Hi, I'd like you to take on a 96-well deepwell plate, 2 mL a well, for labs that prepare samples by the thousand with robots and multichannel pipettes. They fill it, mix it, spin it, freeze it at -80 °C and bin it after one use. We expect to sell 2,000,000 a year, sterile. It's a throwaway, so cost matters a lot: keep it to 115 g of plastic. Each well should hold 2 mL with the liquid at least 5 mm below the rim, in a plate no taller than 50 mm, and the last drops should gather where the pipette tip is.

It has to fit everyone's equipment, so follow ANSI/SLAS: footprint 127.76 × 85.48 mm within 0.25, 9 mm pitch, A1 centred 14.38 and 11.24 mm from the edges, a flange 6.1 mm high with at least 1.27 mm of ledge, and 1 mm or more free under the wells. Our lid fits over a top edge of 123.9 × 81.6 mm. Customers close the wells with mats, or with foil or film under 0.1 mm thick; a heat sealer presses with 98 N and grippers squeeze with up to 20 N. Full plates get spun at up to 5,000 g for 90 minutes in plain flat buckets. Foiled plates must stack without sliding or leaning on the seals below. Expect ethanol, bleach, and 20 minutes in an autoclave at 121 °C, unsealed.

People also need to see at a glance which way round it sits, and we want to laser lettering onto something coloured. Nothing coloured may touch a sample. We're a cleanroom moulder of lab plastics: each press runs one material, robots do the handling, and nobody should have to touch a plate before it's bagged.

**Design reasoning**

**What the spin does to a throwaway plate**

Most of the requirements are interfaces. The centrifuge sets the structure. The liquid weighs 96 × 2 g = 192 g, and I allow 120 g for the plate. At 5,000 g that is 0.312 kg × 9.81 × 5,000 = 15.3 kN on a flat bucket floor. With 35 mm of water in a well, the pressure at the bottom is 1,000 × 9.81 × 5,000 × 0.035 = 1.7 MPa. Grippers, sealers and stacking are light by comparison.

The material must stand ethanol, bleach and 121 °C, and be cheap. Polystyrene softens in the autoclave. Polycarbonate is stronger, but it costs more and weighs a third more. I take medical-grade polypropylene and reckon on a yield of about 20 MPa when warm.

**Getting 2 mL under a 9 mm pitch**

A round well with an 8.2 mm mouth and half a degree of draft needs about 42 mm of liquid column. Add the cone, 5 mm of freeboard and the room below, and the plate is about 51 mm tall, which is over the limit. A square well of the same width uses the corners. Its mean section is about 62 mm² over 38 mm, so it holds 2.4 mL to the rim at a depth of 40.2 mm. The plate ends at 42.6 mm, and 2 mL stands 5.4 mm below the rim. Another 1.5 mm of height would give more freeboard than you ask for, and cost about 4 g.

The corners have a 1 mm radius at the mouth, so that they draw less liquid up towards the seal. The floor is a 100° cone with a 2 mm tip radius, which brings the last liquid to the axis. A steeper cone would take more height. The mouth flares from 8.2 to 8.4 mm over the top 0.5 mm and leaves a flat sealing land of 0.6 mm between wells.

**A block inside a skirt**

The outer wells end well inside the footprint. Filling the space solid would give 8.6 mm of plastic at the short sides. Cooling time goes with thickness squared, so that section would take some 30 times as long as a 1.5 mm wall. Instead the wells form one block with shared walls, and a separate 1.5 mm skirt surrounds it. Sixteen ribs tie the two together, four on each side.

Dividing walls are 0.8 mm under the flare and thicken downwards with the draft. The block's outer wall has liquid on one side only, so it gets 1.7 mm. Near the bottom it sees about 1.5 MPa over a 7.6 mm span, and its bending stress is 1.5 × (7.6/1.7)² / 2 = 15 MPa. At 1.4 mm the same sum gives 22 MPa, just over warm yield, and at 0.8 mm 68 MPa, so both fail. The cones can stay at 0.8 mm because they work mostly in tension: 1.7 × 3.8 / (0.8 × cos 50°) is about 13 MPa.

**Where 15.3 kN lands**

If the plate stood on its foot alone, the sole's 1,000 mm² would carry 15 MPa on average, too close to warm yield for a load that won't spread evenly. If the well tips touched down, each would take 160 N on a small round spot that is already under pressure.

So I put a grid of webs under the dividing walls, about 1 mm wide and ending 1.2 mm above the base. The tips end at 1.6 mm. As the plate sags in the spin, the webs reach the bucket floor first and add 1,260 mm² of bearing. Shared evenly, the load is then 15,300 / 2,260 = 6.8 MPa, and the tips stay off the floor. At first the webs may take only a third, which leaves the sole 10,200 / 1,000 = 10 MPa.

The foot is solid, 2.4 mm thick at the sole and 3.1 mm higher up. It reaches 0.8 mm in under the skirt, so the skirt's load doesn't hang on a bent ledge, except at the cut corner, where the skirt stands further in on a 1.5 mm ledge. The sole is flat for 8 mm at each corner and arched between, by 0.5 mm on the long sides and 0.3 mm on the short ones. The arches flatten first, which spares the middle ribs.

**Colour that never meets a sample**

Pigmenting the whole plate puts colour in the wells. A clipped-on frame needs undercuts and clearance, and can't tie the walls together. I use a second moulding instead: a green border of the same polypropylene, with a laser additive, fused onto the clear body.

The border is a 2 mm deck across the gap between block and skirt. One leg runs down the skirt's corner beside H12, which is cut at 45°. With A1 at the rear left, the green corner is at the front right. The clear rims stand 0.3 mm above the deck, so a seal bears on them and the green stays outside the wells.

**Stacking without leaning on the foil**

The upper plate's foot drops 0.6 mm round the lower border at the corners, with 0.28 mm of play a side. The rib ends are the stops and land on the border. The webs then clear the rims by 1.2 - 0.6 - 0.3 = 0.3 mm and the cones clear them by 0.7 mm. A drop of 0.8 mm would hold the foot better, but it would leave the webs only 0.1 mm, which the sag from a full-speed spin would use up. The webs lie over the dividing walls, so if one does touch, it presses on a supported part of the foil.

**Two moulds and a robot**

At 2,000,000 a year both pieces are injection moulded. The body's wells are formed by 96 cores from above, and the space between block and skirt by steel from below. Every deep wall has half a degree of draft and there are no undercuts. Ten valve gates feed it from below: six on bosses where webs cross, each amid 16 wells, and four under the foot's corners. On the long sides the steel between block and skirt is only 2.0 mm thick at its tip, and at the cut corner 1.4 mm, which is the delicate part of the tool.

Since each press runs one material, a robot moves the cooled body to a second mould. That mould shuts on the skirt's 0.8 mm lip and on a step of about 0.5 mm round the rims, with blades under the deck. The border is gated through a peg under the leg, away from the wells. Ribs and lip stand 0.7 mm up the deck and key it.

There are no bought parts. The order is: mould the body, strip and cool it, set it in the second mould, shoot the border, eject, laser the lettering, check flatness and leaks, bag and sterilise.

**Check against the brief**

- **Capacity and height:** met as drawn. 2 mL stands 5.4 mm below the rim, the last drops gather on the well's axis, and the plate is 42.6 mm tall. Wells only 0.6% too narrow would use up the spare 0.4 mm, so the level is to be tested on mouldings.
- **Mass:** missed. About 118 g against 115 g; the webs, the thick outer wall and the solid foot are the price of the spin. The freeboard has almost no height left to give: would 120 g do?
- **Cost:** not costed. Material, press time and both moulds have still to be priced.
- **Footprint and grid:** met as drawn, at 127.76 × 85.48 mm with A1 at 14.38 and 11.24 mm. The 0.25 mm tolerance is to be tested on mouldings, since shrinkage is about 1.6% and the 3.1 mm foot may sink slightly.
- **Flange, lid and underside:** met as drawn. The flat ledge is 1.28 mm, with almost nothing to spare, so it is to be tested on mouldings; the top edge is 123.9 × 81.6 mm; the webs are 1.2 mm up.
- **Sealer:** 98 N on about 1,200 mm² of rim is 0.08 MPa, so the force is met. The effect of its heat and the fit of mats are to be tested.
- **Grip:** met. Taking a strip of skirt as wide as its span and fixed at the ribs, 0.75 × 20 / 1.5² = 6.7 MPa, against about 20 MPa at warm yield.
- **Spin:** missed on paper, and to be tested. The outer wall's 15 MPa is under warm yield, but yield is a short-term limit. Whether the wall and the cones hold for 90 minutes isn't shown, and has to be worked out from the grade's creep data. The toolmaker has still to accept the thin steel beside the wall. The 1.5 mm ledge at the cut corner needs its own sum, and more thickness if it yields. I expect local yielding at the ribs' lower ends, with an estimated 0.13 mm of sag and 0.18 mm of splay a side left afterwards. That splay would take a spun plate out of its footprint tolerance, so the ribs' lower ends must be reshaped until splay and moulding error together stay within 0.25 / 2 = 0.125 mm a side; the shape has to be worked out.
- **Stacking:** met as drawn on foil under 0.1 mm, for a new plate and, by the estimated sag, for a spun one. Sag and foil leave 0.3 - 0.13 - 0.1 = 0.07 mm of the gap, so the flatness of real mouldings is to be tested, new and spun. The border's 0.4 mm rounding leaves the foot only 0.6 - 0.4 = 0.2 mm of upright edge to hold, so leaning and sliding are both to be tested. On mats of 0.9 mm or more the border no longer locates the upper plate.
- **Freezer, autoclave and chemicals:** polypropylene suits the chemicals. Knocks at -80 °C, warping at 121 °C and the effect of sterilising are to be tested. So is freezing a full well, since 2 mL of water swells to about 2.2 mL; until then I'd freeze no more than 1.6 mL.
- **Colour and orientation:** met; no green is wetted. The laser lettering is to be tested. The foot isn't keyed, so a plate can still be set down the wrong way round.
- **Handling:** to be tested on the line. Every move before bagging is planned for a robot.

**Next**

The model that follows doesn't have the reshaped rib ends yet. All three steps hold up its release, since they can alter the mould:

1. Work out the rib ends, the cut corner's ledge and the creep over 90 minutes, and settle the thin steel with the toolmaker, then spin full plates.
2. Stack spun, foiled plates, and see that they neither touch the foil nor slide.
3. Agree the mass with you.

design.py (build123d, millimetres) builds the pieces and their assembly, and ends with product, the parts list, where each made piece names the folder of its shop programs. Its other words: bodies: what moves as one, the first standing still; joins: how the copies of a body hold; order: each copy with the way it comes from, and how far; carries: the load of its use; yearly: how many are made in a year; spec: the ratings, loads, sizes and flows of such a product.

FILE: design.py
"""96-well deepwell plate, 2 mL: a clear polypropylene body, and a green border moulded onto it."""
from functools import cache
from math import atan, cos, degrees, radians, sin, sqrt, tan

from build123d import *


HEIGHT = 42.6
DRAFT = 0.5
SLOPE = tan(radians(DRAFT))

# Foot: ANSI/SLAS 1-2004 footprint, ANSI/SLAS 3-2004 medium flange
FOOT_L, FOOT_W, FOOT_R = 127.76, 85.48, 3.2
FLANGE = 6.1
FOOT_EDGE = 0.3
FOOT_IN = 0.8  # the sole reaches so far in under the skirt, so that no ledge is bent in a centrifuge
LEDGE_UNDER = 4.6  # the foot's inside slopes up to the skirt's, and to the ledge at the cut corner
SOLE_FLAT = 8  # at each corner; the arches between flatten in a centrifuge, which spares the middle ribs
ARCH_LONG, ARCH_SHORT = 0.5, 0.3

# Skirt, at the flange: takes an SBS lid; its corner beside H12 is cut
SKIRT_L, SKIRT_W, SKIRT_R = 124.5, 82.2, 2
SKIRT_WALL = 1.5
CORNER_CUT = 6

# Wells: ANSI/SLAS 4-2004 grid, centred on the foot
COLUMNS, ROWS, PITCH = 12, 8, 9
WELLS = GridLocations(PITCH, PITCH, COLUMNS, ROWS)
MOUTH, MOUTH_R = 8.2, 1
LEAD_IN, LEAD_IN_W = 0.5, 0.1  # leaves a sealing land of 0.6
WELL_DEPTH = 40.2
CONE = 100  # included angle
WELL_WALL = 0.8  # of the cones
OUTER_WALL = 1.7  # of the block under the deck: it bears the liquid's pressure in a centrifuge
TIP_R, BLEND_R = 2, 0.6
BLOCK_L = (COLUMNS - 1) * PITCH + MOUTH + 2 * OUTER_WALL
BLOCK_W = (ROWS - 1) * PITCH + MOUTH + 2 * OUTER_WALL
BLOCK_R = MOUTH_R + OUTER_WALL
CONES_TOP = 8  # above this the cones have grown together
FLUTE = 0.6  # depth of the grooves between the outer wells

# Webs under the dividing walls: in a centrifuge the block settles on them, and the well tips stay free
WEB = 1.1  # at the root
WEB_L, WEB_W = 100, 60
WEB_UNDER = 1.2  # ANSI/SLAS 2-2004 bottom clearance, and over the foil of a plate below
BOSS_D = 2.6  # six crossings are gated from below, each amid 16 wells
BOSSES = GridLocations(4 * PITCH, 4 * PITCH, COLUMNS // 4, ROWS // 4)

# Border: the deck between well block and skirt, which takes the next plate's foot, and the leg down the cut corner
BORDER = 2
RIM_RISE = 0.3  # the sealing rims stand so far above the deck
RIM_WALL, NECK_WALL = 0.7, 1.2  # above the deck and in it: the second mould shuts on the step between them
LIP = 0.8  # the skirt's top edge round the deck
KEY = 0.7  # lip and ribs reach so far up the deck
DECK_EDGE = 0.4  # leads the next plate's foot on
LEG_WRAP = 1.8
LEG_BACKING = 0.8  # the skirt runs on behind the leg
PEG_D = 1.6  # the leg runs through the ledge, and is gated there from below
DECK_TOP = HEIGHT - RIM_RISE
DECK_UNDER = DECK_TOP - BORDER
LIP_TOP = DECK_UNDER + KEY
PEG_IN = CORNER_CUT / 2 + BORDER / 2 / sqrt(2)
PEG_AT = (SKIRT_L / 2 - PEG_IN, PEG_IN - SKIRT_W / 2)

# Ribs from well block to skirt; their flat lower ends stand on the deck of the plate below
RIB_COLUMNS, RIB_ROWS = (1, 5, 8, 12), (1, 3, 6, 8)
RIB_TOP = 2
STACK_DEPTH = 0.6
STOP_L, STOP_W = 118, 78  # between the flat ends
RAMP_L, RAMP_W, RAMP_TOP = 107, 71, 6.5  # the ends slope up to the wells


def tapered(plan, start, end, angle=DRAFT):
    """The plan drawn from height start to height end, up or down, narrowing by the draft."""
    with BuildPart() as prism:
        extrude(plan, amount=abs(end - start), taper=angle)
        if end < start:
            mirror(about=Plane.XY, mode=Mode.REPLACE)
    return Pos(Z=start) * prism.part


def rounded(length, width, radius, inset=0):
    with BuildSketch() as plan:
        RectangleRounded(length - 2 * inset, width - 2 * inset, radius - inset)
    return plan.sketch


def skirt_plan(z, inset=0, corner_inset=0):
    """The skirt's outline at height z, with its sides and its cut corner set in."""
    lean = (z - FLANGE) * SLOPE
    side, corner = lean + inset, lean + corner_inset
    with BuildSketch() as plan:
        Rectangle(SKIRT_L - 2 * side, SKIRT_W - 2 * side)
        front_right = plan.vertices().group_by(Axis.X)[-1].sort_by(Axis.Y)[0]
        chamfer(front_right, CORNER_CUT + sqrt(2) * corner - 2 * side)
        fillet([v for v in plan.vertices() if v.X < 0 or v.Y > 0], SKIRT_R - side)
    return plan.sketch


def mouth():
    """A well's opening in the plane of the rims."""
    return rounded(MOUTH, MOUTH, MOUTH_R, -LEAD_IN_W)


def cone(wall, top):
    """The round-tipped cone of a well's floor, or of its underside a wall further out, filled up to top."""
    half, radius, reach = radians(CONE / 2), TIP_R + wall, 0.8 * PITCH
    tip = HEIGHT - WELL_DEPTH - wall
    touch = (radius * cos(half), tip + radius * (1 - sin(half)))
    edge = (reach, touch[1] + (reach - touch[0]) / tan(half))
    with BuildPart() as solid:
        with BuildSketch(Plane.XZ):
            with BuildLine():
                RadiusArc((0, tip), touch, -radius)
                Polyline(touch, edge, (reach, top), (0, top), (0, tip))
            make_face()
        revolve(axis=Axis.Z)
    return solid.part


def wells():
    """The room in the wells, 2.4 mL each: a square with round corners, flared at the mouth and blended into the cone."""
    throat = HEIGHT - LEAD_IN
    with BuildPart() as well:
        add(tapered(rounded(MOUTH, MOUTH, MOUTH_R), throat, 0))
        add(cone(0, HEIGHT), mode=Mode.INTERSECT)
        floor = well.faces().filter_by(GeomType.CONE).sort_by(Axis.Z)[0]
        fillet([e for e in floor.edges() if e.geom_type not in (GeomType.LINE, GeomType.CIRCLE)], BLEND_R)
        add(tapered(mouth(), HEIGHT, throat, degrees(atan(LEAD_IN_W / LEAD_IN))))
    return WELLS * well.part


def well_block():
    """The outside of the wells under the deck: one fluted block that ends in 96 cones."""
    underside = cone(WELL_WALL, CONES_TOP + 1)
    with BuildSketch() as diamond:
        RegularPolygon(FLUTE + sqrt(2) * DECK_UNDER * SLOPE, 4)
    flute = tapered(diamond.sketch, 0, DECK_UNDER)
    with BuildPart() as block:
        with Locations((0, 0, CONES_TOP)):
            Box(FOOT_L, FOOT_W, HEIGHT, align=(Align.CENTER, Align.CENTER, Align.MIN))
        with WELLS:
            add(underside)
        add(tapered(rounded(BLOCK_L, BLOCK_W, BLOCK_R), DECK_UNDER, 0), mode=Mode.INTERSECT)
        with GridLocations(PITCH, BLOCK_W, COLUMNS - 1, 2):
            add(flute, mode=Mode.SUBTRACT)
        with GridLocations(BLOCK_L, PITCH, 2, ROWS - 1):
            add(flute, mode=Mode.SUBTRACT)
    return block.part


def webs():
    """The grid that joins the cones, with the gate bosses."""
    with BuildSketch() as across:
        with GridLocations(PITCH, 0, COLUMNS - 1, 1):
            Rectangle(WEB, WEB_W)
    with BuildSketch() as along:
        with GridLocations(0, PITCH, 1, ROWS - 1):
            Rectangle(WEB_L, WEB)
    with BuildSketch() as bosses:
        with BOSSES:
            Circle(BOSS_D / 2)
    with BuildPart() as grid:
        for plan in across, along, bosses:
            add(tapered(plan.sketch, CONES_TOP, WEB_UNDER))
    return grid.part


def ribs(end):
    """Plates through the rib columns and rows, from the deck's underside to height end."""
    with BuildSketch() as across:
        with Locations([((column - (COLUMNS + 1) / 2) * PITCH, 0) for column in RIB_COLUMNS]):
            Rectangle(RIB_TOP, FOOT_W)
    with BuildSketch() as along:
        with Locations([(0, ((ROWS + 1) / 2 - row) * PITCH) for row in RIB_ROWS]):
            Rectangle(FOOT_L, RIB_TOP)
    with BuildPart() as plates:
        add(tapered(across.sketch, DECK_UNDER, end))
        add(tapered(along.sketch, DECK_UNDER, end))
    return plates.part


def arches():
    """The shallow relief under each side of the foot."""
    with BuildPart() as relief:
        for plane, length, across, rise in (Plane.XZ, FOOT_L, FOOT_W, ARCH_LONG), (Plane.YZ, FOOT_W, FOOT_L, ARCH_SHORT):
            half = length / 2 - SOLE_FLAT
            with BuildSketch(plane):
                with BuildLine():
                    ThreePointArc((-half, 0), (0, rise), (half, 0))
                    Line((half, 0), (-half, 0))
                make_face()
            extrude(amount=across / 2 + 1, both=True)
    return relief.part


def neck(wall, start, end):
    """The top of the well block, which rises through the deck."""
    return tapered(rounded(BLOCK_L, BLOCK_W, BLOCK_R, OUTER_WALL - wall), start, end)


@cache
def outside():
    """The whole plate as a solid: foot, skirt, deck and rim."""
    with BuildPart() as plate:
        add(tapered(rounded(FOOT_L, FOOT_W, FOOT_R), 0, FLANGE))
        fillet(plate.edges().group_by(Axis.Z)[-1], FOOT_EDGE)
        add(tapered(skirt_plan(FLANGE), FLANGE, LIP_TOP))
        add(tapered(skirt_plan(LIP_TOP, LIP), LIP_TOP, DECK_TOP))
        fillet(plate.edges().group_by(Axis.Z)[-1], DECK_EDGE)
        add(neck(RIM_WALL, DECK_TOP, HEIGHT))
    return plate.part


@cache
def hollow():
    """The room that is open from below: inside foot and skirt, round the ribs, the well block and its webs."""
    with BuildPart() as ties:
        add(ribs(STACK_DEPTH))
        with BuildSketch(Plane.XY.offset(STACK_DEPTH)):
            Rectangle(STOP_L, STOP_W)
        with BuildSketch(Plane.XY.offset(RAMP_TOP)):
            Rectangle(RAMP_L, RAMP_W)
        loft(ruled=True, mode=Mode.SUBTRACT)
    haunch = degrees(atan((SKIRT_WALL - FOOT_IN - (FLANGE - LEDGE_UNDER) * SLOPE) / LEDGE_UNDER))
    with BuildPart() as room:
        add(tapered(rounded(SKIRT_L, SKIRT_W, SKIRT_R, FOOT_IN), 0, LEDGE_UNDER, haunch))
        add(tapered(skirt_plan(LEDGE_UNDER, SKIRT_WALL, BORDER + LEG_BACKING), LEDGE_UNDER, DECK_UNDER))
        add(arches())
        add(ties.part, mode=Mode.SUBTRACT)
        add(well_block(), mode=Mode.SUBTRACT)
        add(webs(), mode=Mode.SUBTRACT)
    return room.part


@cache
def border_room():
    """What the body leaves free for the border: a seat round the rim, and a recess down the cut corner."""
    wrap, step = CORNER_CUT + LEG_WRAP, sqrt(2) * BORDER - LEG_WRAP
    with BuildSketch() as recess:
        with Locations((SKIRT_L / 2, -SKIRT_W / 2)):
            Polygon((-wrap, step), (-wrap, 0), (0, 0), (0, wrap), (-step, wrap), align=None)
        offset(amount=(DECK_TOP - FLANGE) * SLOPE, kind=Kind.INTERSECTION)
    with BuildSketch() as peg:
        with Locations(PEG_AT):
            Circle(PEG_D / 2)
    with BuildPart() as room:
        add(tapered(skirt_plan(LIP_TOP, LIP, LIP), LIP_TOP, DECK_UNDER))
        add(tapered(skirt_plan(LIP_TOP), LIP_TOP, DECK_TOP))
        add(ribs(LIP_TOP), mode=Mode.SUBTRACT)
        add(neck(NECK_WALL, DECK_UNDER, HEIGHT), mode=Mode.SUBTRACT)
        add(tapered(recess.sketch, DECK_TOP, FLANGE))
        add(tapered(peg.sketch, FLANGE, LEDGE_UNDER))
    return room.part


def make_body():
    with BuildPart() as body:
        add(outside())
        add(border_room(), mode=Mode.SUBTRACT)
        add(hollow(), mode=Mode.SUBTRACT)
        add(wells(), mode=Mode.SUBTRACT)
    return body.part


def make_border():
    with BuildPart() as border:
        add(border_room())
        add(outside(), mode=Mode.INTERSECT)
    return border.part


if __name__ == "__main__":
    assembly = Compound(children=[
        Location() * make_body(),  # Body-1
        Location() * make_border(),  # Border-1
    ])

GRAMS, LIQUID_GRAMS, RCF = 118, 2 * COLUMNS * ROWS, 5000
NEWTONS_A_GRAM = 0.00981
WEIGHT = round(GRAMS * NEWTONS_A_GRAM, 2)
FULL_WEIGHT = round((GRAMS + LIQUID_GRAMS) * NEWTONS_A_GRAM, 2)
GRIP = [0, -SKIRT_W / 2, HEIGHT / 2]  # the middle of a long side, between two ribs
HELD = {"grip": "Body-1", "at": GRIP, "source": "worked"}
FILM = {"mate": "adhesive film", "grip": "Body-1", "by": ["adhesive"], "source": "usual value"}

product = {
    "name": "96-well deepwell plate, 2 mL",
    "yearly": 2000000,
    "pieces": {
        "Body": {"folder": "body", "material": "PP medical", "finish": "clear"},
        # The border's grade carries pigment and a laser additive
        "Border": {"folder": "border", "material": "PP medical", "finish": "#9ad67e plastic"},
    },
    "bodies": {"plate": ["Body-1", "Border-1"]},
    "joins": [["Border-1", "Body-1", "overmould"]],
    # The border isn't put on: it is moulded onto the body in a second mould
    "order": [{"put": ["Body-1"]}, {"put": ["Border-1"], "from": [0, 0, 1], "travel": HEIGHT}],
    "carries": [{"on": ["Body-1"], "newtons": 98}],  # a heat sealer on the rims
    "spec": {
        "size": [FOOT_L, FOOT_W, HEIGHT],
        "grams": GRAMS,
        "mates": [["Body-1", "SBS plate"], ["Body-1", "wells 96"], ["Body-1", "SBS top"]],
        "wetted": ["Body-1"],
        "meets": ["water", "ethanol", "bleach", "autoclave"],
        "range_c": [-86, 121],  # 100 in service; 121 only for 20 minutes in an autoclave, unsealed
        # In a plain flat bucket the full plate, 15.3 kN, settles on its webs (1260 mm2) and its sole (1000 mm2).
        # The webs take a third at first and half in a long warm run: 4 to 6 MPa mean, with the well tips 0.3 clear
        "rcf": RCF,
        "loads": [
            {"on": "Body-1", "newtons": 70, "way": [0, 1, 0], "at": GRIP},  # a thumb's hard pinch
            {"on": "Body-1", "newtons": round(FULL_WEIGHT * RCF), "way": [0, 0, -1]},
        ],
        "acts": [
            {"act": "plate grip", "mate": "gripper", "from": 0, "to": 0.1, **HELD, "by": ["the skirt bends between its ribs"],
             "curve": [[0, 0], [0.1, 15]]},
            {"act": "lift", "mate": "bench", "from": 0, "to": 50, **HELD, "by": ["weight"],
             "curve": [[0, WEIGHT], [50, WEIGHT]]},
            {"act": "plate in nest", "mate": "SBS nest", "from": 0, "to": FLANGE, **HELD, "by": ["the nest's spring"],
             "curve": [[0, 0], [2, 5], [FLANGE, 3]], "source": "usual value"},
            {"act": "press film on", "from": 0, "to": 0.1, **FILM, "at": [0, 0, HEIGHT], "curve": [[0, 0], [0.1, 15]]},
            {"act": "carry it full", "mate": "bench", "from": 0, "to": 50, **HELD, "by": ["weight", "2 mL of liquid a well"],
             "curve": [[0, FULL_WEIGHT], [50, FULL_WEIGHT]]},
            {"act": "stack", "mate": "deepwell plate", "from": 0, "to": STACK_DEPTH, **HELD, "by": ["weight"],
             "curve": [[0, -WEIGHT], [STACK_DEPTH, -WEIGHT]]},
            {"act": "seal peel", "from": 0, "to": BLOCK_L, **FILM, "at": GRIP,
             "curve": [[0, 0], [3, 15], [PITCH, 8], [BLOCK_L - PITCH, 8], [BLOCK_L, 0]]},
        ],
    },
}
